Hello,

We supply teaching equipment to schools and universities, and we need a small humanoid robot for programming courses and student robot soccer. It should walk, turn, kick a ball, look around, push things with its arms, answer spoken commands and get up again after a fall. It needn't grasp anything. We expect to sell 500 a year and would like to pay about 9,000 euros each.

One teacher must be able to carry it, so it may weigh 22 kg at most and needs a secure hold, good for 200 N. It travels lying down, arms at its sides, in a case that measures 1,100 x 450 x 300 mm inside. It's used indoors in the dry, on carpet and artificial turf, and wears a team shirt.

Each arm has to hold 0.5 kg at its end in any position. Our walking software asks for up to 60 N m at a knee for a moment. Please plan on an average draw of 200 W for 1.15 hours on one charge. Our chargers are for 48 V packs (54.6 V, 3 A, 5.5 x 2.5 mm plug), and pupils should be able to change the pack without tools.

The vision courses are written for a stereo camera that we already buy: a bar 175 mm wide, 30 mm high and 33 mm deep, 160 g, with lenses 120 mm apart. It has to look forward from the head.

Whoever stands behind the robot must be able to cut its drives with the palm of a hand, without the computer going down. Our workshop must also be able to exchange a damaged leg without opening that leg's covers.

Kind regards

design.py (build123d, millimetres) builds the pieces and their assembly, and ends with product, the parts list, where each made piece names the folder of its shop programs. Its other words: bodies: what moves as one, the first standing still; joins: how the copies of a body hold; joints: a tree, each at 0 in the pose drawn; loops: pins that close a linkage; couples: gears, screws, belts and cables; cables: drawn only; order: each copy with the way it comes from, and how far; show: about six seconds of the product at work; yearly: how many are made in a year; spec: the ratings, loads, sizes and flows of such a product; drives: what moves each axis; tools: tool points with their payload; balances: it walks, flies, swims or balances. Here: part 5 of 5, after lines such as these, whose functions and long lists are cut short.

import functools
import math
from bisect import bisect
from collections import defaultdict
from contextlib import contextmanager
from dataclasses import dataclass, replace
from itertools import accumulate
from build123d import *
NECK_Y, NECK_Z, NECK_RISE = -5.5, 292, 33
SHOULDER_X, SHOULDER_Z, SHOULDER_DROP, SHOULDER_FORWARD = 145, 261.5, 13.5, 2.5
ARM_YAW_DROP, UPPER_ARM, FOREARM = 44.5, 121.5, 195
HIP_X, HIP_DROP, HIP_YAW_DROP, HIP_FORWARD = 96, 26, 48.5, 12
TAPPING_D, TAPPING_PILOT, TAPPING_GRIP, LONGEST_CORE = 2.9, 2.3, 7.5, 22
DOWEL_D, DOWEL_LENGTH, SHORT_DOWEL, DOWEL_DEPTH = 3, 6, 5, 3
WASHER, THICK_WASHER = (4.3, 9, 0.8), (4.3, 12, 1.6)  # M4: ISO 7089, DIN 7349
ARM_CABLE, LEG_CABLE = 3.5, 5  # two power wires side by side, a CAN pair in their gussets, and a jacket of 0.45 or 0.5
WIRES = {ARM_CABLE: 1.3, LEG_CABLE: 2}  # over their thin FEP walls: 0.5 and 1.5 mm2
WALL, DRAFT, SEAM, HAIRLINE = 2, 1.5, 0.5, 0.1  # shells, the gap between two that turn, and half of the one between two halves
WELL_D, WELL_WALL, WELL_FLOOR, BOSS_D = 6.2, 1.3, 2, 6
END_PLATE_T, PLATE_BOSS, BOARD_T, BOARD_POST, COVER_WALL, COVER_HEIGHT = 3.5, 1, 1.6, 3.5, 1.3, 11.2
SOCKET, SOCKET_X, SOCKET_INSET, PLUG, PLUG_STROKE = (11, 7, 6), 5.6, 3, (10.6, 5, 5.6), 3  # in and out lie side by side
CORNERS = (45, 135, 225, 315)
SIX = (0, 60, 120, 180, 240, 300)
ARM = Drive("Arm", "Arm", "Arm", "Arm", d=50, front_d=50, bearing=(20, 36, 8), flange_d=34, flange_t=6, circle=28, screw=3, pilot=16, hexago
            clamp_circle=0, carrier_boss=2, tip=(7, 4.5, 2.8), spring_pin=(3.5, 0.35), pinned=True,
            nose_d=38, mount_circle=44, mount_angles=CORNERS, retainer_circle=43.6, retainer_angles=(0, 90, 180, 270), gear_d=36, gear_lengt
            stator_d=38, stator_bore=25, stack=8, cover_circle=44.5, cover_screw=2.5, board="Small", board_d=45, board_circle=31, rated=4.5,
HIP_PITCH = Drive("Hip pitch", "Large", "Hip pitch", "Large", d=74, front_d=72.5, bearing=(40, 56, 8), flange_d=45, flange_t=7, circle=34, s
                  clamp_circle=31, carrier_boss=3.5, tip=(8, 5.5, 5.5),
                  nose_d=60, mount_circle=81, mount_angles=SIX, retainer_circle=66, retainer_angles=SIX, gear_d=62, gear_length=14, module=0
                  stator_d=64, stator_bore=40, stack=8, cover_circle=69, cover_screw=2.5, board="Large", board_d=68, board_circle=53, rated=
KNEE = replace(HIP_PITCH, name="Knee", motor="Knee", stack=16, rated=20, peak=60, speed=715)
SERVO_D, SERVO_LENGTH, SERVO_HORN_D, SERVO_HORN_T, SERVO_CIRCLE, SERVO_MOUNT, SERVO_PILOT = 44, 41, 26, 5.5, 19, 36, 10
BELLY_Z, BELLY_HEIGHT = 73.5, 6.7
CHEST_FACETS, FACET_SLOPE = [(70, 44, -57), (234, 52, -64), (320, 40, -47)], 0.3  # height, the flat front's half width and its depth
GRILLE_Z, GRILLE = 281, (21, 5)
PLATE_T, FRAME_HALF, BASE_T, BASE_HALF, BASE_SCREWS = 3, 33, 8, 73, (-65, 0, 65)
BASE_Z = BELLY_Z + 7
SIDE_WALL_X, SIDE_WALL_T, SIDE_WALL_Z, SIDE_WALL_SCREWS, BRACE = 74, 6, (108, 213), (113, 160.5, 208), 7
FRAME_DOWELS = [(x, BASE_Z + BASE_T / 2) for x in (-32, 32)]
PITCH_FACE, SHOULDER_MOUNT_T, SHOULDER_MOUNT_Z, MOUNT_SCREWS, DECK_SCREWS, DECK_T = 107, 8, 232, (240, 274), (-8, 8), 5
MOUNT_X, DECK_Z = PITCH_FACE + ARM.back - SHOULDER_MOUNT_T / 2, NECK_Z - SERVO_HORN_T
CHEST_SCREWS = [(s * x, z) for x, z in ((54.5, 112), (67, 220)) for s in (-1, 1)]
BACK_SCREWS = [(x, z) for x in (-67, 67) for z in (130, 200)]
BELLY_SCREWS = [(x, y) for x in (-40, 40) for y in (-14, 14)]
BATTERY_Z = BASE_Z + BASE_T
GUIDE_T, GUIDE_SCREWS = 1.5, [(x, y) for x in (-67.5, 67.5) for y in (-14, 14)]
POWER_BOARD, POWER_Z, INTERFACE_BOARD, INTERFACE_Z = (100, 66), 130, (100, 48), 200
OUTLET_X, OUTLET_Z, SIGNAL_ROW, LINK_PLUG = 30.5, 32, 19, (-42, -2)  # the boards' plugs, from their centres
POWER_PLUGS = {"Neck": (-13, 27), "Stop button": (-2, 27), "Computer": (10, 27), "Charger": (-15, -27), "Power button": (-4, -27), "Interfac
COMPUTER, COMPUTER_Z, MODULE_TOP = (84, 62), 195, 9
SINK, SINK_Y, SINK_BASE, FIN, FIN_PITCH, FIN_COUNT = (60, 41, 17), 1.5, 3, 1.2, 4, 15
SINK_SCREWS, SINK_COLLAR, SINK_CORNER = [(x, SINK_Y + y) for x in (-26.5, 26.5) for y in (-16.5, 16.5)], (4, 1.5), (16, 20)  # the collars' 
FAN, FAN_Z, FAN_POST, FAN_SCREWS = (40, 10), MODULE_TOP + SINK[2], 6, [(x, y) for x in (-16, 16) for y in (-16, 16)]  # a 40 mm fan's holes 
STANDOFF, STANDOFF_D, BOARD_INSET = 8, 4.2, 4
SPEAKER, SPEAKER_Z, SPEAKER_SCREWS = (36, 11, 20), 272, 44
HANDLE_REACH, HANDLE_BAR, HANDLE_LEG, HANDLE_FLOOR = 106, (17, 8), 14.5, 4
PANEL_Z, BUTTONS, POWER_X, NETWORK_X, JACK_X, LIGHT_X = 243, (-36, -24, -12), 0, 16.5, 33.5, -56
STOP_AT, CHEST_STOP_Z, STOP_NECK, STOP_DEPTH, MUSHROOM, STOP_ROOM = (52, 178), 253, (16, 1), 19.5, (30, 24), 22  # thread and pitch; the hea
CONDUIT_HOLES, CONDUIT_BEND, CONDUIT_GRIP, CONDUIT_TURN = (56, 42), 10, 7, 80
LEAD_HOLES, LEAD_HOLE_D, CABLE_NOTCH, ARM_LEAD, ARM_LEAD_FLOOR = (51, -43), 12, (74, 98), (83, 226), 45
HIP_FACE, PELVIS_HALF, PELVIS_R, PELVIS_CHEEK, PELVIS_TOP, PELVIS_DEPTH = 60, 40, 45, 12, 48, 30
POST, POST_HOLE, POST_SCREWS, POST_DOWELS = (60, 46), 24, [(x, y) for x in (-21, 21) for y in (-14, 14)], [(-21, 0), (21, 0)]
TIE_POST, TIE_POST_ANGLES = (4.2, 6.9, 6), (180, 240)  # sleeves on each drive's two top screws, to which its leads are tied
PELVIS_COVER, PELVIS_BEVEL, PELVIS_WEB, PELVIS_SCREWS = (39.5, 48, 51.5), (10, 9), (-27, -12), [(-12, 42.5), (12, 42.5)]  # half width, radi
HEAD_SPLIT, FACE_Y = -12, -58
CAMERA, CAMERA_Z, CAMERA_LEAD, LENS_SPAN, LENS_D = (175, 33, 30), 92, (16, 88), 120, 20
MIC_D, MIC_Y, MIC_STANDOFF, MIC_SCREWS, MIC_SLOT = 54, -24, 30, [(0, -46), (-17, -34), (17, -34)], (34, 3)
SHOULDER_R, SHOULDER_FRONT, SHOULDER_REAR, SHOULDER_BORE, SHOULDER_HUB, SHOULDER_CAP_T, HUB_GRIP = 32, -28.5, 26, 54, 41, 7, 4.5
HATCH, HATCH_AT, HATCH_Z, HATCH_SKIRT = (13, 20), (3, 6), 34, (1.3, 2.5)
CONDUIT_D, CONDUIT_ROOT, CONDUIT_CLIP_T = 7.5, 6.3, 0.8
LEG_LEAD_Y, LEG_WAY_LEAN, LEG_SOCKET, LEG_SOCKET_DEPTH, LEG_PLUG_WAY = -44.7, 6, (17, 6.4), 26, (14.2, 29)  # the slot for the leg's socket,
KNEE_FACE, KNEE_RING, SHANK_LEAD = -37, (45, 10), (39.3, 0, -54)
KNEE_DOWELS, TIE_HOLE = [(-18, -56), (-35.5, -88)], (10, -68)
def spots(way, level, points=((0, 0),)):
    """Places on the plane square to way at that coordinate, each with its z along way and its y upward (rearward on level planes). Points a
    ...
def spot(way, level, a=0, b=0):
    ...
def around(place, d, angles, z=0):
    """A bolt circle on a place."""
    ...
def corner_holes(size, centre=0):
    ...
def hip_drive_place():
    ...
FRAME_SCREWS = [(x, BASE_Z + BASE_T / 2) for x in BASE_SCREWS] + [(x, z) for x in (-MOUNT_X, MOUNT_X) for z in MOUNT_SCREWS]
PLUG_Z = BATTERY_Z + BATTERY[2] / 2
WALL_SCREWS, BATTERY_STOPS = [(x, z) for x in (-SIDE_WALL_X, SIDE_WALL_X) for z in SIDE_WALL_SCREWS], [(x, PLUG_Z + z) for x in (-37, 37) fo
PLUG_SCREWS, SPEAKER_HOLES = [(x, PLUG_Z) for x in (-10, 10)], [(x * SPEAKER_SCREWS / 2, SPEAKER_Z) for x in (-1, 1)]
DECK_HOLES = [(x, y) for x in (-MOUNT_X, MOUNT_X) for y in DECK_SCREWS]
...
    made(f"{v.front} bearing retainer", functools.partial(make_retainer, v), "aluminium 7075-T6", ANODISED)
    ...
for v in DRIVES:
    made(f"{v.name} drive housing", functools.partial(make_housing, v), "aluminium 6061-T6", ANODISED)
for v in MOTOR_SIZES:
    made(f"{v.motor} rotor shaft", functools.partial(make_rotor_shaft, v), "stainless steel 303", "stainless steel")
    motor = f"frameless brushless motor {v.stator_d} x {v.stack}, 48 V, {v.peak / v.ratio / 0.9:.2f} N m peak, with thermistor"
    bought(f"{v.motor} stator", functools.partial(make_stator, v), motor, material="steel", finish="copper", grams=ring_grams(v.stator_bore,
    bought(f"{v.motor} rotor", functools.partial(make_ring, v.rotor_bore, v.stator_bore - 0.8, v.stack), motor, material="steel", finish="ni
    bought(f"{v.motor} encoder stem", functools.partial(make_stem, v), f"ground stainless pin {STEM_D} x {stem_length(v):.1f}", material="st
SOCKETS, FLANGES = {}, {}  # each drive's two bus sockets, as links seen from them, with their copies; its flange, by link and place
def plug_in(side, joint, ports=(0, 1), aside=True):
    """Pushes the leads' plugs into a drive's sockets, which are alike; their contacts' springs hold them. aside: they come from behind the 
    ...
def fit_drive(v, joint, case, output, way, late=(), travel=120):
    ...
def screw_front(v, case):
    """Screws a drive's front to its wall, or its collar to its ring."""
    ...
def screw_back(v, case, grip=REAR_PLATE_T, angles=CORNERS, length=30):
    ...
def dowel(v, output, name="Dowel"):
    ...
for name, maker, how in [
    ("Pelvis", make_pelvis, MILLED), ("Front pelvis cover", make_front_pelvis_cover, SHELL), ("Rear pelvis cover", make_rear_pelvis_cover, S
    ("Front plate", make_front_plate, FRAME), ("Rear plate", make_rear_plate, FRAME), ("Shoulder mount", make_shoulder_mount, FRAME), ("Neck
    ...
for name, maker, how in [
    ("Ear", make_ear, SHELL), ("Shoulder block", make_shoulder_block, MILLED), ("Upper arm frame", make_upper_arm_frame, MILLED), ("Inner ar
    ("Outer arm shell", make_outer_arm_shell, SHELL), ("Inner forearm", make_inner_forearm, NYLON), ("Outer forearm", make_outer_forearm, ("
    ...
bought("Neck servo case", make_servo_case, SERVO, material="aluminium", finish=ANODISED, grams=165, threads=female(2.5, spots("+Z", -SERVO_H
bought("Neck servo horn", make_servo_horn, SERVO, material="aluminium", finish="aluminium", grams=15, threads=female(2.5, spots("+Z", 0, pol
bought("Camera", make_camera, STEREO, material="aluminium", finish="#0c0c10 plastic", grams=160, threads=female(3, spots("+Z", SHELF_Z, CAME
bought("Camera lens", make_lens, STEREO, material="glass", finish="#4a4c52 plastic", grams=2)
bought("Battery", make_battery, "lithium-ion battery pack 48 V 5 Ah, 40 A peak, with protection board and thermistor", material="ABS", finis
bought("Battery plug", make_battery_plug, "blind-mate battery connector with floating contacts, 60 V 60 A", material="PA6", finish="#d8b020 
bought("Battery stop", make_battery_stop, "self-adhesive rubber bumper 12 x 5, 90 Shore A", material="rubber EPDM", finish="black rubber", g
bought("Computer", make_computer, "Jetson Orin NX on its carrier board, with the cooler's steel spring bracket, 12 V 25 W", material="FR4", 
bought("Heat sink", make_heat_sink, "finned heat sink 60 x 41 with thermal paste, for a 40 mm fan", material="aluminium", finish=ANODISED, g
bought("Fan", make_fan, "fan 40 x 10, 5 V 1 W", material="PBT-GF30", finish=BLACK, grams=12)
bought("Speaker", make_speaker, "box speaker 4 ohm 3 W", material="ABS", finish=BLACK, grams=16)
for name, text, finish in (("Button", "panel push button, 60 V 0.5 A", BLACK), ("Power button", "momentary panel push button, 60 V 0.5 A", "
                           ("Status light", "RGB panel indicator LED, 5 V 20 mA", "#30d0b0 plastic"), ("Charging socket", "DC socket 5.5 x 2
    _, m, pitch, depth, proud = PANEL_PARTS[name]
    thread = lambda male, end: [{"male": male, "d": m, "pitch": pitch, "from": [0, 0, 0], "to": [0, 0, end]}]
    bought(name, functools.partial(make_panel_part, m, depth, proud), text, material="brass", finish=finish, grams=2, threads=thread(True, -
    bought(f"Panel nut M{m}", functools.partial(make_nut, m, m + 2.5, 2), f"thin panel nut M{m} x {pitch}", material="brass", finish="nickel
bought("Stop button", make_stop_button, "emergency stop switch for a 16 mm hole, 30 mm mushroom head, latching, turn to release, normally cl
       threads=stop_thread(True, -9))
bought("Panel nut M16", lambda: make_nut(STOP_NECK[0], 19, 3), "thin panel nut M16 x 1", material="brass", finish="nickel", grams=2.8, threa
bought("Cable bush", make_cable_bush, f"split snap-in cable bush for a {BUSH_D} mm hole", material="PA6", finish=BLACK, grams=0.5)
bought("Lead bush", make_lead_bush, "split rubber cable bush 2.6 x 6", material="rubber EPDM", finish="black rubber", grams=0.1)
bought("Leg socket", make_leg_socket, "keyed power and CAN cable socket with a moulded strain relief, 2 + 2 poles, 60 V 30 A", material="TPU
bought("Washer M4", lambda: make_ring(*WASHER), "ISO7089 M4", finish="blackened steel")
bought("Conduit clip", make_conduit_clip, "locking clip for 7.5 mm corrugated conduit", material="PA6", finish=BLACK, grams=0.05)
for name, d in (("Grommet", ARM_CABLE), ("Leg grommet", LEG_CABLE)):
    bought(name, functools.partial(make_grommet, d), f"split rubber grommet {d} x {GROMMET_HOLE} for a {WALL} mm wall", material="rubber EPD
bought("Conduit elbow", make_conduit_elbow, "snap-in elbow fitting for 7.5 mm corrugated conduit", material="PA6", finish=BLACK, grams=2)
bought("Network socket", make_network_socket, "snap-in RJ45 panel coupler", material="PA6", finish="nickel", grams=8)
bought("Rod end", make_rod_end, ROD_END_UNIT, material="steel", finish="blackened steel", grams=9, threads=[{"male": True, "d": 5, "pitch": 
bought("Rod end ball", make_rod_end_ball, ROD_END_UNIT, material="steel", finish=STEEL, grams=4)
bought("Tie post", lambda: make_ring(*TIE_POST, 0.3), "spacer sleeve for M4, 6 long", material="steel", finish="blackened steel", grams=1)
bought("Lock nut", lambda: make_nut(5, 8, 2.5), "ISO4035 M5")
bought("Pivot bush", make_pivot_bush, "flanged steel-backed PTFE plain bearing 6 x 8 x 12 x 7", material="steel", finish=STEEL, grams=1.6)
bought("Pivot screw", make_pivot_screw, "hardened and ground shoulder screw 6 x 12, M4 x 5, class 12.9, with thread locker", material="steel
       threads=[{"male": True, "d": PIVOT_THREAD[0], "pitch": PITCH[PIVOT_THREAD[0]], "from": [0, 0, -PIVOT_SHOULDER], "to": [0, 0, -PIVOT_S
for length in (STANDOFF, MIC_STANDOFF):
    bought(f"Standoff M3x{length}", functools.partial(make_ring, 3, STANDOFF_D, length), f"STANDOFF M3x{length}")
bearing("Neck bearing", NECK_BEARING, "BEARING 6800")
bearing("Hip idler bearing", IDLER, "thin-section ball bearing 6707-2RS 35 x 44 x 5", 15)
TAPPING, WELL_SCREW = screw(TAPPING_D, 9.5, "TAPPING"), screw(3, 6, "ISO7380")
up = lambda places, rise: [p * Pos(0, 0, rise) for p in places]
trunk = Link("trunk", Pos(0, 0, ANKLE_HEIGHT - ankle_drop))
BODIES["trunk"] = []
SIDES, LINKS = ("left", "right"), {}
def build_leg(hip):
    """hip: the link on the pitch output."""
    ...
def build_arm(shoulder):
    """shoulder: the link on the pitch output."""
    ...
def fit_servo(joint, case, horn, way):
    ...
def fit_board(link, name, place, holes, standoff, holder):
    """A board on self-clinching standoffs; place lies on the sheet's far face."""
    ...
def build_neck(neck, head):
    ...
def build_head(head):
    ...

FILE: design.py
def build_robot():
    halves = {side: replace(trunk, side=side) for side in SIDES}
    hips = {side: child(trunk, "hip", "hip pitch", (HIP_X, 0, 0), "+X", side) for side in SIDES}
    shoulders = {side: child(trunk, "shoulder", "shoulder pitch", (SHOULDER_X, 0, SHOULDER_Z), "+X", side) for side in SIDES}
    neck = child(trunk, "neck", "neck yaw", (0, NECK_Y, NECK_Z), "+Z")
    head = child(neck, "head", "neck pitch", (0, 0, NECK_RISE), "+X")
    LINKS.update(neck=neck, head=head)
    pelvis = put(trunk, "Pelvis")
    put(trunk, "Dowel", spots("+Z", BASE_Z - DOWEL_DEPTH, POST_DOWELS), join=(pelvis, "press"), travel=20)
    for side, half in halves.items():
        output = hips[side].at(spot("+X", HIP_FACE - HIP_X))
        fit_drive(HIP_PITCH, "hip pitch", half.at(hip_drive_place()), output, "+Z")
        posts = around(hip_drive_place(), HIP_PITCH.mount_circle, TIE_POST_ANGLES, HIP_PITCH.collar[1])
        put(half, "Tie post", posts, "+X", travel=30)
        screws(half, screw(4, 14 + TIE_POST[2]), up(posts, TIE_POST[2]))
        screw_front(replace(HIP_PITCH, mount_angles=[a for a in SIX if a not in TIE_POST_ANGLES]), half.at(hip_drive_place()))
        plug_in(side, "hip pitch", aside=False)
        dowel(HIP_PITCH, output)
    put(trunk, "Front pelvis cover", way="-Y")
    put(trunk, "Rear pelvis cover", way="+Y")
    screws(trunk, screw(TAPPING_D, 25, "TAPPING"), spots("+Y", PELVIS_WEB[1] + WELL_FLOOR, PELVIS_SCREWS), 80)
    with group("base", trunk, "+Z"):
        base = put(trunk, "Base plate")
        put(trunk, "Dowel", spots("-Y", DOWEL_DEPTH - FRAME_HALF, FRAME_DOWELS), "-Y", (base, "press"), 20)
        belly = put(trunk, "Belly", way="-Z")
        for half in halves.values():
            put(half, "Conduit elbow", CONDUIT_ELBOW * Rot(0, 0, 180 * (half.side == "right")), "-Z", (belly, "snap"), 20)
        screws(trunk, screw(3, 12, "ISO7380"), spots("-Z", BELLY_Z, BELLY_SCREWS))
    screws(trunk, screw(5, 12), spots("+Z", BATTERY_Z - 5.2, POST_SCREWS))
    put(trunk, "Battery guide", Pos(0, 0, BATTERY_Z))
    screws(trunk, screw(3, 8), spots("+Z", BATTERY_Z + GUIDE_T, GUIDE_SCREWS))
    front, rear = -FRAME_HALF - PLATE_T, FRAME_HALF + PLATE_T
    with group("front plate", trunk, "-Y"):
        plate = put(trunk, "Front plate", spot("-Y", -FRAME_HALF))
        put(trunk, "Battery plug", spot("+Y", -FRAME_HALF, 0, PLUG_Z), "+Y")
        screws(trunk, screw(3, 8), spots("-Y", front, PLUG_SCREWS))
        put(trunk, "Battery stop", spots("+Y", -FRAME_HALF, BATTERY_STOPS), "+Y", (plate, "glue"), 20)
        inside = spot("+Y", front, 0, COMPUTER_Z)
        put(trunk.at(inside), f"Standoff M3x{STANDOFF}", [Pos(*h) for h in corner_holes(COMPUTER)], "-Z", (plate, "press"), 30)
        for name, size, z in (("Power board", POWER_BOARD, POWER_Z), ("Interface board", INTERFACE_BOARD, INTERFACE_Z)):
            fit_board(trunk, name, spot("-Y", -FRAME_HALF, 0, z), corner_holes(size), STANDOFF, plate)
        carrier = trunk.at(inside * Pos(0, 0, STANDOFF))
        put(carrier, "Computer")
        screws(carrier, screw(3, 8), [Pos(*h, BOARD_T) for h in corner_holes(COMPUTER)])
        put(carrier, "Heat sink")
        screws(carrier, screw(2.5, 8), spots("+Z", MODULE_TOP + SINK_BASE, SINK_SCREWS))
        put(carrier, "Fan")
        screws(carrier, screw(3, 16), spots("+Z", FAN_Z + FAN[1], FAN_SCREWS))
        put(trunk, "Speaker", spot("-Y", front, 0, SPEAKER_Z), "-Y")
        screws(trunk, screw(3, 5), spots("-Y", front - 2, SPEAKER_HOLES))
    screws(trunk, screw(4, 10, "ISO7380"), spots("-Y", front, FRAME_SCREWS[:3]))
    for half in halves.values():
        put(half, "Side wall", Pos(SIDE_WALL_X), "+X")
    screws(trunk, screw(3, 10, "ISO7380"), spots("-Y", front, WALL_SCREWS))
    with group("shoulder beam", trunk, "+Y"):
        deck = put(trunk, "Neck deck")
        put(trunk, "Cable bush", spot("-Z", DECK_Z, *NECK_LEAD), "-Z", (deck, "press"))  # it snaps in by barbs that are not drawn
        for side, half in halves.items():
            case = half.at(spot("+X", PITCH_FACE, 0, SHOULDER_Z))
            output = shoulders[side].at(spot("+X", PITCH_FACE - SHOULDER_X))
            with group("shoulder mount", half, "-Z"):
                fit_drive(ARM, "shoulder pitch", case, output, "+Z", CORNERS)
                plug_in(side, "shoulder pitch")
                put(half, "Shoulder mount", Rot(0, 0, 180 * (side == "right")), "-X")
                screw_back(ARM, case)
                dowel(ARM, output)
        screws(trunk, screw(3, 8), spots("+Z", DECK_Z + DECK_T - 3.1, DECK_HOLES))
        fit_servo("neck yaw", trunk.at(Pos(0, NECK_Y, NECK_Z)), neck, "-Z")
        build_neck(neck, head)
        put(trunk, "Collar")
        screws(trunk, screw(TAPPING_D, 13, "TAPPING"), spots("-Z", DECK_Z, COLLAR_SCREWS))
    screws(trunk, screw(4, 10, "ISO7380"), spots("-Y", front, [p for p in FRAME_SCREWS[3:] if p[1] != MOUNT_SCREWS[1]]))
    rear_plate = put(trunk, "Rear plate", spot("+Y", FRAME_HALF), "+Y")
    screws(trunk, screw(4, 10, "ISO7380"), spots("+Y", rear, [p for p in FRAME_SCREWS if p[1] != MOUNT_SCREWS[1]]))
    screws(trunk, screw(3, 10, "ISO7380"), spots("+Y", rear, WALL_SCREWS))
    with group("chest", trunk, "-Y"):
        chest = put(trunk, "Chest shell")
        put(trunk, "Grille", grille_place(), "+Y", (chest, "glue"))
        stop = trunk.at(chest_stop_place())
        put(stop, "Stop button", travel=30)
        put(stop, "Panel nut M16", Pos(0, 0, -1.02 * WALL) * Rot(180, 0, 0), "-Z", travel=30)
    screws(trunk, TAPPING, spots("+Y", -FRAME_HALF, CHEST_SCREWS), 90)
    with group("back", trunk, "+Y"):
        back = put(trunk, "Back shell")
        for name, (places, m, *_) in PANEL_PARTS.items():
            put(trunk, name, spots("+Y", PANEL_Y, [(x, PANEL_Z) for x in places]), "+Y", travel=30)
            put(trunk, f"Panel nut M{m}", spots("-Y", PANEL_Y - WALL, [(x, PANEL_Z) for x in places]), "-Y", travel=30)
        put(trunk, "Stop button", spot("+Y", PANEL_Y, *STOP_AT), "+Y", travel=30)
        put(trunk, "Panel nut M16", spot("-Y", PANEL_Y - WALL, *STOP_AT), "-Y", travel=30)
        put(trunk, "Network socket", spot("+Y", PANEL_Y, NETWORK_X, PANEL_Z), "+Y", (back, "press"), 30)  # it snaps in by tabs that are not drawn
        put(trunk, "Grommet", BACK_GROMMETS, "+Y", (back, "snap"), 20)
    screws(trunk, WELL_SCREW, spots("+Y", rear + WELL_FLOOR, BACK_SCREWS))
    put(trunk, "Handle", way="+Y")
    put(trunk, "Washer M4", up(HANDLE_SEATS, HANDLE_FLOOR), "+Y", travel=80)
    screws(trunk, screw(4, 14), up(HANDLE_SEATS, HANDLE_FLOOR + WASHER[2]), 80)
    put(trunk, "Chest post", CHEST_POST_SEATS, "-Y")
    put(trunk, "Washer M4", up(CHEST_POST_SEATS, HANDLE_FLOOR), "-Y", travel=80)
    screws(trunk, screw(4, 14), up(CHEST_POST_SEATS, HANDLE_FLOOR + WASHER[2]), 80)
    put(trunk, "Battery", Pos(0, 0, BATTERY_Z), "+Y", (rear_plate, "snap"), 100)
    jersey = put(trunk, "Jersey front", way="-Y")
    put(trunk, "Jersey back", way="+Y", join=(jersey, "sew"))  # it is sewn first and then pulled on
    build_head(head)
    for side in SIDES:
        build_leg(hips[side])
    for side in SIDES:
        build_arm(shoulders[side])


def chest_stop_place():
    """On the outside of the chest's brow."""
    (z0, _, y0), (z1, _, y1) = CHEST_FACETS[1:]
    lean = (y1 - y0) / (z1 - z0)
    return spot("-Y", y0 + lean * (CHEST_STOP_Z - z0), 0, CHEST_STOP_Z) * Rot(-math.degrees(math.atan(lean)), 0, 0)


def grille_place():
    """On the inside of the chest's brow."""
    (z0, _, y0), (z1, _, y1) = CHEST_FACETS[1:]
    lean = (y1 - y0) / (z1 - z0)
    return spot("+Y", y0 + lean * (GRILLE_Z - z0) + 1.04 * WALL, 0, GRILLE_Z) * Rot(math.degrees(math.atan(lean)), 0, 0)


build_robot()


# Each lead is a part of its own: its crimped contacts are threaded first, and then pushed into the plugs' housings
# The boards' plugs, the ties, the conduits' ribs and the CAN pair where a lead is stripped are left out
FOUR_CORE, PAIR, TWIN, JACKET = 3, 2, 2.2, None  # USB or network; a twisted pair; two single wires; the mark at either end of a lead's jacket
OUTLET_Y, PLUG_Y, POWER_PLUG_Y = (-FRAME_HALF - STANDOFF - BOARD_T - height for height in (2.6, 4.3, 7))
PLUGS = {name: (x, POWER_PLUG_Y, POWER_Z + z) for name, (x, z) in POWER_PLUGS.items()}
CAN_Z, SIGNAL_Z, YAW_SERVO_BACK = INTERFACE_Z - SIGNAL_ROW, INTERFACE_Z + SIGNAL_ROW, DECK_Z - SERVO_LENGTH


def course(stretches):
    """(body, point, way) along stretches of (link, point, ...); at each point the way heads from the one before to the next."""
    stops = [(link.name, Vector(link.point(*point))) for link, *points in stretches for point in points]
    legs = [(b - a).normalized() for (_, a), (_, b) in zip(stops, stops[1:])]
    return [(*stop, (a + b).normalized()) for stop, a, b in zip(stops, legs[:1] + legs, legs + legs[-1:])]


def lay(d, stops, colour="black"):
    CABLES.append({"d": d, "finish": f"{colour} rubber", "through": [[name, *([round(v, 3) for v in vector] for vector in vectors)] for name, *vectors in stops]})


def cable(d, *stretches):
    lay(d, course(stretches))


def lead(d, *stretches):
    """A round cable between its two jacket marks; beyond them its red and its black wire run loose, side by side."""
    stops, across, spread, wire = course([s for s in stretches if s]), Vector(stretches[0][0].way("+X")), [], WIRES.get(d, d / 2)
    marks = [sum(len(s) - 1 for s in stretches[:k] if s) - 1 for k, s in enumerate(stretches) if s is JACKET]
    for _, _, way in stops:
        across = (across - way * across.dot(way)).normalized()
        spread.append(across * wire / 2)
    for k, (first, last) in enumerate(zip([0, *marks], [*marks, len(stops) - 1])):
        if first == last:
            continue
        if k % 2:
            lay(d, stops[first:last + 1])
        else:
            for colour, sign in (("red", -1), ("black", 1)):
                lay(wire, [(name, point + aside * sign, way) for (name, point, way), aside in zip(stops, spread)][first:last + 1], colour)


def threaded(link, grommet, way=1):
    """Straight through a grommet: outwards, or inwards for way -1."""
    return link.at(grommet), *((0, 0, way * z) for z in (-4, -2, 2, 4))


def wire_limbs(side):
    """Each limb is one chain of power and CAN: into one socket of a drive, and out of its other."""
    half, plug = replace(trunk, side=side), lambda joint, port: (SOCKETS[f"{side} {joint}"][port][0], (0, -PLUG[1], SOCKET[2] / 2))
    elbow = half.at(CONDUIT_ELBOW)
    hip, yoke, thigh, shank, shoulder, arm = (LINKS[f"{side} {name}"] for name in ("hip", "hip yoke", "thigh", "shank", "shoulder", "upper arm"))
    cap, grommet = shoulder.at(spot("+Y", SHOULDER_REAR)), thigh.at(THIGH_GROMMET)
    # Leg: outlet and CAN pair to the hip pitch drive, tied to its post
    lead(LEG_CABLE,
         (half, (OUTLET_X, OUTLET_Y, POWER_Z - OUTLET_Z), (35.5, -45.5, 91), (44.5, -44, 81.5), (LEAD_HOLES[0] - 2.7, LEAD_HOLES[1] + 1.2, BELLY_Z), (50, -36, 58), (46.5, -33, 44.5), (36, -37.5, 34)),
         JACKET, (half, (21.5, -40, 24.5), (11, -38.5, 18)), JACKET, plug("hip pitch", 0))
    cable(PAIR,
          (half, (30, PLUG_Y, CAN_Z), (36.5, -50.5, 172), (55, -48, 150), (53, -48, 125), (48.5, -47, 100), (51, -47, 86), (LEAD_HOLES[0], LEAD_HOLES[1] - 3.5, BELLY_Z), (50, -40, 56), (45, -37.5, 42.5), (34, -41, 32.5), (22, -42.5, 22), (9.5, -39.5, 14.5)),
          plug("hip pitch", 0))
    # back up, round the frame and through the conduit to the hip roll drive; the conduit is 230 long, and its elbow lies inboard of the swinging leg
    lead(LEG_CABLE, plug("hip pitch", 1), (half, (9, -32, 26.5), (19.5, -35, 33.5)), JACKET,
         (half, (32.5, -35.5, 39), (50, -29.5, 47), (56.5, -32, 56), (LEAD_HOLES[0] + 2.7, LEAD_HOLES[1] + 1.2, BELLY_Z), (54.5, -43.5, 85.5), (64.5, -42.5, 96), (74, -32.5, 99), (75, 0, 100.5), (74, 26, 101), (71, 37, 97.5), (66.5, 41.5, 90.5)),
         JACKET, (half, (60, 42, 84.5)), (elbow, (0, 0, 4), (0, 0, 0), (0.3 * CONDUIT_BEND, 0, -0.7 * CONDUIT_BEND), (CONDUIT_BEND, 0, -CONDUIT_BEND), (CONDUIT_BEND + 4, 0, -CONDUIT_BEND)))
    cable(CONDUIT_D, (elbow, (CONDUIT_BEND, 0, -CONDUIT_BEND), (CONDUIT_BEND + CONDUIT_GRIP, 0, -CONDUIT_BEND)), (half, (74, 78, 66), (101, 92, 67), (110, 108, 50), (115, 106, 29)),
          (hip, (20, 87, 52), (17, 46, 58), (14, 29, 57), (8, 14, 50), (*HATCH_AT, HATCH_Z + 3), (*HATCH_AT, HATCH_Z)))
    # its groove in the hatch's clip, and its last ridge behind that; the wires lie slack in it, so that the conduit alone takes the pull
    cable(CONDUIT_ROOT, (hip, (*HATCH_AT, HATCH_Z), (*HATCH_AT, HATCH_Z - CONDUIT_CLIP_T)))
    cable(CONDUIT_D, (hip, (*HATCH_AT, HATCH_Z - CONDUIT_CLIP_T), (*HATCH_AT, HATCH_Z - 2)))
    lead(LEG_CABLE, (hip, (*HATCH_AT, HATCH_Z + 2), (3.5, 2.5, 31.5), (4, -2, 29), (6, -17, 30.5), (6, -23, 29)), plug("hip roll", 0))
    # a short lead through the trunnion's slot and across the hub to the yoke's socket, whose plug holds it 1.5 clear of the trunnion's rim
    way = yoke.at(LEG_WAY)
    lead(LEG_CABLE, plug("hip roll", 1), (hip, (2, -23.5, 29.5), (6.5, -28.5, 28), (1.5, -32.5, 23), (0, -32.2, 15.5), (0, -36.5, 10.5), (0, -42, 8)), JACKET, (hip, (0, -46.5, 0)),
         (way, (0, 0, LEG_SOCKET_DEPTH + PLUG[1] + 5), (0, 0, LEG_SOCKET_DEPTH + PLUG[1])))
    # the leg's own lead, from that socket round the yaw drive
    lead(LEG_CABLE, (way, (0, 0, LEG_SOCKET_DEPTH - SOCKET[1])), JACKET, (way, (0, 0, 4), (0, 0, 0)), (thigh, (1.5, -32.7, -8), (14, -29.2, -22), (14, -29, -35), (1.5, -32.5, -45)), JACKET,
         (thigh, (-9.5, -32.5, -50.5), (-13, -27.5, -54)), plug("hip yaw", 0))
    lead(LEG_CABLE, plug("hip yaw", 1),
         (thigh, (-27.5, -14, -52), (-33, -9.5, -44), (-30.5, 8, -33), (-11, 32, -37.5), (16, 27.5, -46), (28.5, 22.5, -61), (31.5, 28.5, -76.5), (30.5, 45, -88.5), (28.5, 49.5, -96)), plug("knee", 0))
    # in a loop behind the knee, tied to the knee plate, and through the groove between the ankle's drives
    lead(LEG_CABLE, plug("knee", 1), (thigh, (27, 42.5, -87), (27, 38.5, -81), (26, 25.5, -72), (19, 26, -57), (9, 29, -53), (2.5, 31.5, -53)),
         (grommet, (0, 0, -4), (0, 0, -3)), JACKET, (grommet, (0, 0, 2), (0, 0, 4)), (thigh, (-1.5, 52, -56), (-6, 65, -62), (-16, 78, -87), (-26, 76, -127)),
         (shank, (-33.5, 36, -42), (KNEE_FACE + 2.5, TIE_HOLE[0] + 6, TIE_HOLE[1] + 2)), JACKET, (shank, (-35, 18.5, -75), (-34.5, 34, -86), (-30, 32.5, -94)), plug("upper ankle", 0))
    lead(LEG_CABLE, plug("upper ankle", 1), (shank, (-23, 20, -113.5), (-14, 17, -120.5), (0, 15, -120.5), (14, 15.5, -121), (23, 16, -127)), plug("lower ankle", 1))
    # Arm: outlet and CAN pair to the shoulder pitch drive
    lead(ARM_CABLE, (half, (OUTLET_X, OUTLET_Y, POWER_Z + OUTLET_Z), (37.5, -46, 169), (52, -45, 173), (62, -36, 176.5), (62.5, -21.5, 190), (57, -7.5, 218)), JACKET, (half, (55.5, -5.5, 228)),
         plug("shoulder pitch", 1))
    cable(PAIR, (half, (15, PLUG_Y, CAN_Z), (24.5, -51.5, 184), (48, -50.5, 183), (63.5, -36, 179.5), (64.5, -23.5, 194), (60.5, -9.5, 222.5)), plug("shoulder pitch", 1))
    # in loops behind the shoulder to the roll and yaw drives, and on to the elbow
    lead(ARM_CABLE, plug("shoulder pitch", 0), (half, (58, 7.5, 229.5)), JACKET,
         (half, (66.5, 13.5, 224), (77, 24.5, 224.5)), threaded(half, BACK_GROMMETS[1]), (half, (80, 61, 229), (68, 69, 248), (77, 70, 274), (106, 68, 274), (132, 68, 270), (139.5, 63, 249)),
         (shoulder, (-6, 48.5, -20.5)), threaded(cap, CAP_GROMMETS[1], -1), JACKET, (shoulder, (-6, 24.5, -24.5)), plug("shoulder roll", 1))
    lead(ARM_CABLE, plug("shoulder roll", 0), (shoulder, (5.5, 24.5, -24.5)), JACKET, threaded(cap, CAP_GROMMETS[0]), (shoulder, (11.5, 47.5, -19.5), (19.5, 57.5, -33)),
         (arm, (13, 54, -9.5), (3.5, 50.5, -27.5), (17, 49.5, -45.5), (28, 47, -74), (15, 52.5, -87.5), (0, 57, -75.5), (-0.5, 46.5, -53.5)), threaded(arm, ARM_GROMMET, -1), JACKET, plug("arm yaw", 1))
    lead(ARM_CABLE, plug("arm yaw", 0), (arm, (-6.5, 26.5, -55.5), (-7.5, 26.5, -60.5), (-11.5, 20, -71.5), (-15, 10, -84), (-17, 5.5, -93)), plug("elbow", 1))

def wire_trunk(neck, head):
    # Battery plug to the power board: two wires of 2.5 mm2 for each pole
    for x, z in BATTERY_LEADS:
        lay(2.8, course([(trunk, (x, -FRAME_HALF, POWER_Z + z), (x, -FRAME_HALF - STANDOFF, POWER_Z + z))]), "red" if x < 0 else "black")
    # 12 V to the computer and on to its fan; 5 V and the controls to the interface board; charger, power button and stop button
    cable(2.5, (trunk, PLUGS["Computer"], (22, -53.5, 160), (48, -51, 165), (60, -36, 166), (54, -16, 168), (34, -12, 168), (22, -20, COMPUTER_Z - 26.5)))
    lead(TWIN, (trunk, (38, -26.4, COMPUTER_Z), (37, -14, 197), (31, 0, 203), (19.5, 3, COMPUTER_Z + 10)))
    cable(FOUR_CORE, (trunk, PLUGS["Interface"], (5, -53.5, 116), (-16, -54.5, 146), (-34.5, -54.5, 180), (LINK_PLUG[0], POWER_PLUG_Y, INTERFACE_Z + LINK_PLUG[1])))
    cable(2.5, (trunk, PLUGS["Charger"], (-6, -54.5, 112), (22, -55, 136.5), (50, -53, 158), (65, -36, 170), (62, -8, 192), (38, 8, 222), (31.5, 27, 238.5), (JACK_X, PANEL_Y - 14, PANEL_Z)))
    lead(TWIN, (trunk, PLUGS["Power button"], (-13.5, -53, 116), (-44, -53, 153), (-60, -36, 165), (-60, 0, 190), (-30, 20, 224), (-3.5, 30, 241), (POWER_X, PANEL_Y - 13, PANEL_Z)))
    lead(TWIN, (trunk, PLUGS["Stop button"], (10, -54.5, 164.5), (44, -53, 170), (58, -36, 171.5), (55, -10, 174), (52, 16, 178), (STOP_AT[0], PANEL_Y - STOP_DEPTH, STOP_AT[1])))
    # The chest's stop button, in series with the one behind
    lead(TWIN, (trunk.at(chest_stop_place()), (0, 0, -STOP_DEPTH)),
         (trunk, (3, -34.5, 248.5), (11, -30.5, 249.5), (22, -25, 251), (33, -10, 250), (38, 6, 243), (41, 15, 227), (47, 22, 206), (51, 29, 190), (STOP_AT[0], PANEL_Y - STOP_DEPTH, STOP_AT[1] + 4)))
    # Interface board to the speaker, the panel and the computer; the computer to the network socket
    lead(TWIN, (trunk, (-32, PLUG_Y, SIGNAL_Z), (-31, -52, 229), (-22, -46, 250), (-14, -42, SPEAKER_Z - 10)))
    lead(TWIN, (trunk, (-13, PLUG_Y, SIGNAL_Z), (-13, -49, 228.5), (-15, -40.5, 239.5), (-18, -18, 236), (-16, 10, 236), (-12, 30, 243), (BUTTONS[2], PANEL_Y - 13, PANEL_Z)))
    lead(TWIN, (trunk, (-15, PLUG_Y, SIGNAL_Z), (-16, -49, 228.5), (-18, -40.5, 239.5), (-21, -18, 236), (-22, 10, 236), (-24, 30, 243), (BUTTONS[1], PANEL_Y - 13, PANEL_Z)))
    lead(TWIN, (trunk, (-17, PLUG_Y, SIGNAL_Z), (-19, -49.5, 228.5), (-21.5, -40.5, 239.5), (-23, -17.5, 236.5), (-26, 10, 235), (-33, 31, 242), (BUTTONS[0], PANEL_Y - 13, PANEL_Z)))
    lead(TWIN, (trunk, (-19, PLUG_Y, SIGNAL_Z), (-22, -49.5, 228.5), (-24.5, -40.5, 239.5), (-28.5, -18, 236), (-31, 12, 236), (-35, 33, 236), (-45, 39, 238.5), (LIGHT_X, PANEL_Y - 10, PANEL_Z)))
    cable(FOUR_CORE, (trunk, (10, PLUG_Y, SIGNAL_Z), (11.5, -48.5, 231), (15.5, -41, 240), (19.5, -28.5, 237.5), (22, -23, COMPUTER_Z + 30)))
    cable(FOUR_CORE, (trunk, (0, -23, COMPUTER_Z + 30), (4, -16.5, 231.5), (12, 4, 236.5), (16, 22, 241.5), (NETWORK_X, PANEL_Y - 20, PANEL_Z)))
    # Neck: supply and CAN pair to the yaw servo, and on to the pitch servo
    cable(2.5, (trunk, PLUGS["Neck"], (-23, -52.5, 162), (-48, -49.5, 165.5), (-58, -36, 169.5), (-52, -14, 195), (-30, -10, 232), (-14, NECK_Y, YAW_SERVO_BACK)))
    cable(PAIR, (trunk, (0, PLUG_Y, CAN_Z), (0, -53, 192), (-2, -54, 222), (-5, -40, 241), (-9, -22, 239), (-12, NECK_Y - 6, YAW_SERVO_BACK)))
    cable(2.5, (trunk, (-10, NECK_Y + 12, YAW_SERVO_BACK), (-15, 15.5, 242.5), (-19.5, 23.5, 249), (-17, 22, 275), (NECK_LEAD[0] + 3, NECK_LEAD[1], DECK_Z + 3), (-13.5, 26.5, 304.5)),
          (neck, (0, 35.5, 19.5), (2.5, 40.5, 30), (-6, 43, 36), (-15, 38, NECK_RISE + 0.5), (-16, SERVO_D / 2 + 7, NECK_RISE), (-16, SERVO_D / 2, NECK_RISE)))
    # Head: the camera's USB lead and the microphones' lead, in one loop behind the neck
    cable(3.5, (trunk, (-22, -23, COMPUTER_Z + 30), (-25, -18.5, 233.5), (-29, 1.5, 244.5), (-25, 19, 266), (NECK_LEAD[0] - 2.5, NECK_LEAD[1] - 1.5, DECK_Z + 3), (-23, 22.5, 312), (-25.5, 34, 322)),
          (head, (-29, 53.5, 11.5), (-30, 51, 27.5), (-23.5, 26, 39), (-15.5, 20.5, 59.5), (-4, 0, 85), (0, -16, 88), (0, FACE_Y + CAMERA[1], CAMERA_LEAD[1])))
    cable(2.5,
          (trunk, (28, PLUG_Y, SIGNAL_Z), (25, -49, 230), (20, -39, 243.5), (25, -8, 240), (14, 21, 246), (-12.5, 27, 262), (NECK_LEAD[0] - 1, NECK_LEAD[1] + 3, DECK_Z + 3), (-25, 24, 310.5), (-28, 27.5, 318.5)),
          (head, (-32.5, 63, 6), (-20, 47.5, 29.5), (-18.5, 31.5, 37), (-12, 24, 70), (-5, 14, 102), (0, -6, 120), (0, MIC_Y + 4, MIC_Z - 4.5)))


for side in SIDES:
    wire_limbs(side)
wire_trunk(LINKS["neck"], LINKS["head"])


def copies(name):
    return [place * MAKERS[name]() for place in PLACES[name]]


if __name__ == "__main__":
    assembly = Compound(children=[
        *copies("Pelvis"),  # Pelvis
        *copies("Dowel"),  # Dowel
        *copies("Hip pitch drive housing"),  # Hip pitch drive housing
        *copies("Large output bearing outer ring"),  # Large output bearing outer ring
        *copies("Large output bearing inner ring"),  # Large output bearing inner ring
        *copies("Large bearing retainer"),  # Large bearing retainer
        *copies("Retainer screw"),  # Retainer screw
        *copies("Large output flange"),  # Large output flange
        *copies("Large ring gear"),  # Large ring gear
        *copies("Large planet carrier"),  # Large planet carrier
        *copies("Large sun gear"),  # Large sun gear
        *copies("Input bearing outer ring"),  # Input bearing outer ring
        *copies("Input bearing inner ring"),  # Input bearing inner ring
        *copies("Hip pitch encoder stem"),  # Hip pitch encoder stem
        *copies("Screw M4x12"),  # Screw M4x12
        *copies("Hip pitch stator"),  # Hip pitch stator
        *copies("Hip pitch rotor shaft"),  # Hip pitch rotor shaft
        *copies("Hip pitch rotor"),  # Hip pitch rotor
        *copies("Rotor bearing outer ring"),  # Rotor bearing outer ring
        *copies("Rotor bearing inner ring"),  # Rotor bearing inner ring
        *copies("Stem bush"),  # Stem bush
        *copies("Large end plate"),  # Large end plate
        *copies("Wave washer"),  # Wave washer
        *copies("Rotor encoder ring"),  # Rotor encoder ring
        *copies("Output encoder magnet"),  # Output encoder magnet
        *copies("Board post"),  # Board post
        *copies("Large driver board"),  # Large driver board
        *copies("Bus socket"),  # Bus socket
        *copies("Screw M2x4"),  # Screw M2x4
        *copies("Large drive cover"),  # Large drive cover
        *copies("Screw M2.5x16"),  # Screw M2.5x16
        *copies("Tie post"),  # Tie post
        *copies("Screw M4x20"),  # Screw M4x20
        *copies("Screw M4x14"),  # Screw M4x14
        *copies("Bus plug"),  # Bus plug
        *copies("Front pelvis cover"),  # Front pelvis cover
        *copies("Rear pelvis cover"),  # Rear pelvis cover
        *copies("Tapping screw 2.9x25"),  # Tapping screw 2.9x25
        *copies("Base plate"),  # Base plate
        *copies("Belly"),  # Belly
        *copies("Conduit elbow"),  # Conduit elbow
        *copies("Button screw M3x12"),  # Button screw M3x12
        *copies("Screw M5x12"),  # Screw M5x12
        *copies("Battery guide"),  # Battery guide
        *copies("Front plate"),  # Front plate
        *copies("Battery plug"),  # Battery plug
        *copies("Screw M3x8"),  # Screw M3x8
        *copies("Battery stop"),  # Battery stop
        *copies("Standoff M3x8"),  # Standoff M3x8
        *copies("Power board"),  # Power board
        *copies("Interface board"),  # Interface board
        *copies("Computer"),  # Computer
        *copies("Heat sink"),  # Heat sink
        *copies("Fan"),  # Fan
        *copies("Speaker"),  # Speaker
        *copies("Screw M3x5"),  # Screw M3x5
        *copies("Button screw M4x10"),  # Button screw M4x10
        *copies("Side wall"),  # Side wall
        *copies("Button screw M3x10"),  # Button screw M3x10
        *copies("Neck deck"),  # Neck deck
        *copies("Cable bush"),  # Cable bush
        *copies("Arm drive housing"),  # Arm drive housing
        *copies("Arm output bearing outer ring"),  # Arm output bearing outer ring
        *copies("Arm output bearing inner ring"),  # Arm output bearing inner ring
        *copies("Arm bearing retainer"),  # Arm bearing retainer
        *copies("Arm output flange"),  # Arm output flange
        *copies("Arm ring gear"),  # Arm ring gear
        *copies("Arm planet carrier"),  # Arm planet carrier
        *copies("Arm sun gear"),  # Arm sun gear
        *copies("Arm encoder stem"),  # Arm encoder stem
        *copies("Thick washer M4"),  # Thick washer M4
        *copies("Screw M4x8"),  # Screw M4x8
        *copies("Arm stator"),  # Arm stator
        *copies("Arm rotor shaft"),  # Arm rotor shaft
        *copies("Arm rotor"),  # Arm rotor
        *copies("Arm end plate"),  # Arm end plate
        *copies("Spring pin 3.5"),  # Spring pin 3.5
        *copies("Small driver board"),  # Small driver board
        *copies("Arm drive cover"),  # Arm drive cover
        *copies("Shoulder mount"),  # Shoulder mount
        *copies("Screw M2.5x30"),  # Screw M2.5x30
        *copies("Neck servo case"),  # Neck servo case
        *copies("Neck servo horn"),  # Neck servo horn
        *copies("Screw M2.5x8"),  # Screw M2.5x8
        *copies("Neck barrel"),  # Neck barrel
        *copies("Screw M2.5x10"),  # Screw M2.5x10
        *copies("Lead bush"),  # Lead bush
        *copies("Driven fork"),  # Driven fork
        *copies("Neck bearing outer ring"),  # Neck bearing outer ring
        *copies("Neck bearing inner ring"),  # Neck bearing inner ring
        *copies("Idler fork"),  # Idler fork
        *copies("Collar"),  # Collar
        *copies("Tapping screw 2.9x13"),  # Tapping screw 2.9x13
        *copies("Rear plate"),  # Rear plate
        *copies("Chest shell"),  # Chest shell
        *copies("Grille"),  # Grille
        *copies("Tapping screw 2.9x9.5"),  # Tapping screw 2.9x9.5
        *copies("Back shell"),  # Back shell
        *copies("Button"),  # Button
        *copies("Panel nut M7"),  # Panel nut M7
        *copies("Power button"),  # Power button
        *copies("Status light"),  # Status light
        *copies("Panel nut M6"),  # Panel nut M6
        *copies("Charging socket"),  # Charging socket
        *copies("Panel nut M8"),  # Panel nut M8
        *copies("Stop button"),  # Stop button
        *copies("Panel nut M16"),  # Panel nut M16
        *copies("Network socket"),  # Network socket
        *copies("Grommet"),  # Grommet
        *copies("Button screw M3x6"),  # Button screw M3x6
        *copies("Handle"),  # Handle
        *copies("Chest post"),  # Chest post
        *copies("Washer M4"),  # Washer M4
        *copies("Battery"),  # Battery
        *copies("Jersey front"),  # Jersey front
        *copies("Jersey back"),  # Jersey back
        *copies("Head bracket"),  # Head bracket
        *copies("Standoff M3x30"),  # Standoff M3x30
        *copies("Camera"),  # Camera
        *copies("Camera lens"),  # Camera lens
        *copies("Microphone board"),  # Microphone board
        *copies("Microphone duct"),  # Microphone duct
        *copies("Head front"),  # Head front
        *copies("Face plate"),  # Face plate
        *copies("Head back"),  # Head back
        *copies("Left ear"),  # Left ear
        *copies("Right ear"),  # Right ear
        *copies("Left hip block"),  # Left hip block
        *copies("Screw M5x6"),  # Screw M5x6
        *copies("Screw M4x10"),  # Screw M4x10
        *copies("Hip hatch"),  # Hip hatch
        *copies("Conduit clip"),  # Conduit clip
        *copies("Hip roll drive housing"),  # Hip roll drive housing
        *copies("Leg output bearing outer ring"),  # Leg output bearing outer ring
        *copies("Leg output bearing inner ring"),  # Leg output bearing inner ring
        *copies("Leg bearing retainer"),  # Leg bearing retainer
        *copies("Leg output flange"),  # Leg output flange
        *copies("Leg ring gear"),  # Leg ring gear
        *copies("Leg planet carrier"),  # Leg planet carrier
        *copies("Leg sun gear"),  # Leg sun gear
        *copies("Hip roll encoder stem"),  # Hip roll encoder stem
        *copies("Hip roll stator"),  # Hip roll stator
        *copies("Hip roll rotor shaft"),  # Hip roll rotor shaft
        *copies("Hip roll rotor"),  # Hip roll rotor
        *copies("Leg end plate"),  # Leg end plate
        *copies("Leg drive cover"),  # Leg drive cover
        *copies("Screw M3x16"),  # Screw M3x16
        *copies("Hip plate"),  # Hip plate
        *copies("Screw M3x10"),  # Screw M3x10
        *copies("Short dowel"),  # Short dowel
        *copies("Hip yaw drive housing"),  # Hip yaw drive housing
        *copies("Hip yaw output bearing outer ring"),  # Hip yaw output bearing outer ring
        *copies("Hip yaw output bearing inner ring"),  # Hip yaw output bearing inner ring
        *copies("Hip yaw bearing retainer"),  # Hip yaw bearing retainer
        *copies("Hip yaw output flange"),  # Hip yaw output flange
        *copies("Hip yaw ring gear"),  # Hip yaw ring gear
        *copies("Hip yaw planet carrier"),  # Hip yaw planet carrier
        *copies("Hip yaw sun gear"),  # Hip yaw sun gear
        *copies("Leg encoder stem"),  # Leg encoder stem
        *copies("Screw M3x12"),  # Screw M3x12
        *copies("Leg stator"),  # Leg stator
        *copies("Leg rotor shaft"),  # Leg rotor shaft
        *copies("Leg rotor"),  # Leg rotor
        *copies("Spring pin 4.5"),  # Spring pin 4.5
        *copies("Left thigh frame"),  # Left thigh frame
        *copies("Screw M3x30"),  # Screw M3x30
        *copies("Hip yoke"),  # Hip yoke
        *copies("Leg socket"),  # Leg socket
        *copies("Knee drive housing"),  # Knee drive housing
        *copies("Knee encoder stem"),  # Knee encoder stem
        *copies("Knee stator"),  # Knee stator
        *copies("Knee rotor shaft"),  # Knee rotor shaft
        *copies("Knee rotor"),  # Knee rotor
        *copies("Left inner thigh shell"),  # Left inner thigh shell
        *copies("Button screw M3x8"),  # Button screw M3x8
        *copies("Leg grommet"),  # Leg grommet
        *copies("Left outer thigh shell"),  # Left outer thigh shell
        *copies("Left shank frame"),  # Left shank frame
        *copies("Leg drive housing"),  # Leg drive housing
        *copies("Crank"),  # Crank
        *copies("Pivot bush"),  # Pivot bush
        *copies("Ankle cross"),  # Ankle cross
        *copies("Pivot screw"),  # Pivot screw
        *copies("Ankle bracket"),  # Ankle bracket
        *copies("Short push rod"),  # Short push rod
        *copies("Rod end"),  # Rod end
        *copies("Rod end ball"),  # Rod end ball
        *copies("Lock nut"),  # Lock nut
        *copies("Button screw M5x18"),  # Button screw M5x18
        *copies("Long push rod"),  # Long push rod
        *copies("Foot plate"),  # Foot plate
        *copies("Shoe"),  # Shoe
        *copies("Button screw M4x12"),  # Button screw M4x12
        *copies("Sole"),  # Sole
        *copies("Side cover"),  # Side cover
        *copies("Left knee plate"),  # Left knee plate
        *copies("Shin guard"),  # Shin guard
        *copies("Hip trunnion"),  # Hip trunnion
        *copies("Hip idler bearing outer ring"),  # Hip idler bearing outer ring
        *copies("Hip idler bearing inner ring"),  # Hip idler bearing inner ring
        *copies("Hip ring"),  # Hip ring
        *copies("Hip bezel"),  # Hip bezel
        *copies("Right hip block"),  # Right hip block
        *copies("Right thigh frame"),  # Right thigh frame
        *copies("Right inner thigh shell"),  # Right inner thigh shell
        *copies("Right outer thigh shell"),  # Right outer thigh shell
        *copies("Right shank frame"),  # Right shank frame
        *copies("Right knee plate"),  # Right knee plate
        *copies("Left shoulder block"),  # Left shoulder block
        *copies("Screw M2.5x20"),  # Screw M2.5x20
        *copies("Shoulder cap"),  # Shoulder cap
        *copies("Screw M2.5x25"),  # Screw M2.5x25
        *copies("Left upper arm frame"),  # Left upper arm frame
        *copies("Left inner arm shell"),  # Left inner arm shell
        *copies("Left outer arm shell"),  # Left outer arm shell
        *copies("Left outer forearm"),  # Left outer forearm
        *copies("Left inner forearm"),  # Left inner forearm
        *copies("Ball"),  # Ball
        *copies("Shoulder yoke"),  # Shoulder yoke
        *copies("Shoulder ring"),  # Shoulder ring
        *copies("Right shoulder block"),  # Right shoulder block
        *copies("Right upper arm frame"),  # Right upper arm frame
        *copies("Right inner arm shell"),  # Right inner arm shell
        *copies("Right outer arm shell"),  # Right outer arm shell
        *copies("Right outer forearm"),  # Right outer forearm
        *copies("Right inner forearm"),  # Right inner forearm
    ])


def leg_move(side, pitch=0, roll=0, yaw=0, knee=0, upper_ankle=0, lower_ankle=0):
    return {f"{side} {joint}": angle for joint, angle in zip(("hip pitch", "hip roll", "hip yaw", "knee", "upper ankle", "lower ankle"), (pitch, roll, yaw, knee, upper_ankle, lower_ankle))}


def arm_move(side, pitch=0, roll=0, yaw=0, elbow=0):
    return {f"{side} {joint}": angle for joint, angle in zip(("shoulder pitch", "shoulder roll", "arm yaw", "elbow"), (pitch, roll, yaw, elbow))}


def stride(lead, other):
    return leg_move(lead, -32, 2, 0, 50, -14, -14) | leg_move(other) | arm_move(lead, 25, 8, 0, 35) | arm_move(other, -30, 8, 0, 55)


def look(yaw, pitch):
    return {"neck yaw": yaw, "neck pitch": pitch}


product = {
    "name": "Booster K1 humanoid robot",
    "yearly": 500,
    "pieces": {name: PIECES[name] for name in PLACES},
    "bodies": BODIES,
    "joins": JOINS,
    "joints": JOINTS,
    "loops": LOOPS,
    "couples": COUPLES,
    "drives": MOTORS,
    "tools": [{"on": f"Ball-{k}", "at": LINKS[f"{side} forearm"].point(0, 0, -FOREARM), "payload_kg": 0.5} for k, side in enumerate(SIDES, 1)],
    "balances": True,
    # Supply: the 48 V 5 Ah pack, with its own protection board, through its plug and the 50 A fuse on the power board. The socket in the back panel charges it (54.6 V, 3 A) through a 5 A fuse and a diode.
    # Motor rail, 48 V, 40 A peak, which is all that the pack gives: two transistors with soft start. Either stop button, or a break in their common loop, opens them, and the computer stays up.
    # From it one outlet for each leg (30 A blade fuse in a holder, 30 A plugs, 1.5 mm2), each arm (10 A fuse in a holder, 0.5 mm2) and the neck (3 A).
    # A drive has its peak torque up to half its top speed: the knee then draws 9 A, a whole leg at once 29 A, a whole arm 12 A for the second that its slow fuse allows.
    # 12 V, 3 A, ahead of that switch: the computer, which feeds its fan, and the camera over USB. 5 V, 1 A: the interface board, which makes 3.3 V for the microphones.
    # The power button starts both, and the interface board holds them on until the button is pressed for 3 s and the computer has shut down.
    # Each drive's own board switches its three phases, shorts them when its supply goes, and reads its thermistor and both encoders; the neck servos have theirs inside. There are no brakes.
    # The interface board has one CAN bus for each limb and one for the neck, the nine-axis inertial unit, the speaker's amplifier, and the three mode buttons and the lamp of the panel.
    "cables": CABLES,
    "order": STEPS[0],
    "show": [
        {"move": stride("left", "right") | look(45, 10), "seconds": 0.9},
        {"move": stride("right", "left") | look(-40, 20), "seconds": 0.9},
        {"move": stride("left", "right") | look(0, 30), "seconds": 0.8},
        {"move": leg_move("left") | leg_move("right", 8, 12, 0, 85, 15, 5) | arm_move("left", -35, 40, 0, 30) | arm_move("right", 15, 45, 0, 20) | look(-12, 40), "seconds": 0.9},
        {"move": leg_move("right", -62, 6, -25, 5, -5, 8) | arm_move("left", 30, 40, 0, 20) | arm_move("right", 20, 35, 0, 20) | look(0, 10), "seconds": 0.5},
        {"move": leg_move("right") | leg_move("left", -12, 10, 20, 30, -15, -8) | arm_move("left", -120, 25, 30, 45) | arm_move("right", -120, 25, 30, 45) | look(0, -15), "seconds": 1.1},
        {"move": leg_move("left") | arm_move("left") | arm_move("right") | look(0, 0), "seconds": 1},
    ],
    "spec": {"size": [None, 216, 950], "grams": 19500, "volts": 48, "watts": 200, "run_hours": 1.15,
             "loads": [{"on": "Handle-1", "newtons": 200, "way": [0, 0, 1]}, {"joint": "left knee", "newton_metres": KNEE.peak}]},
}
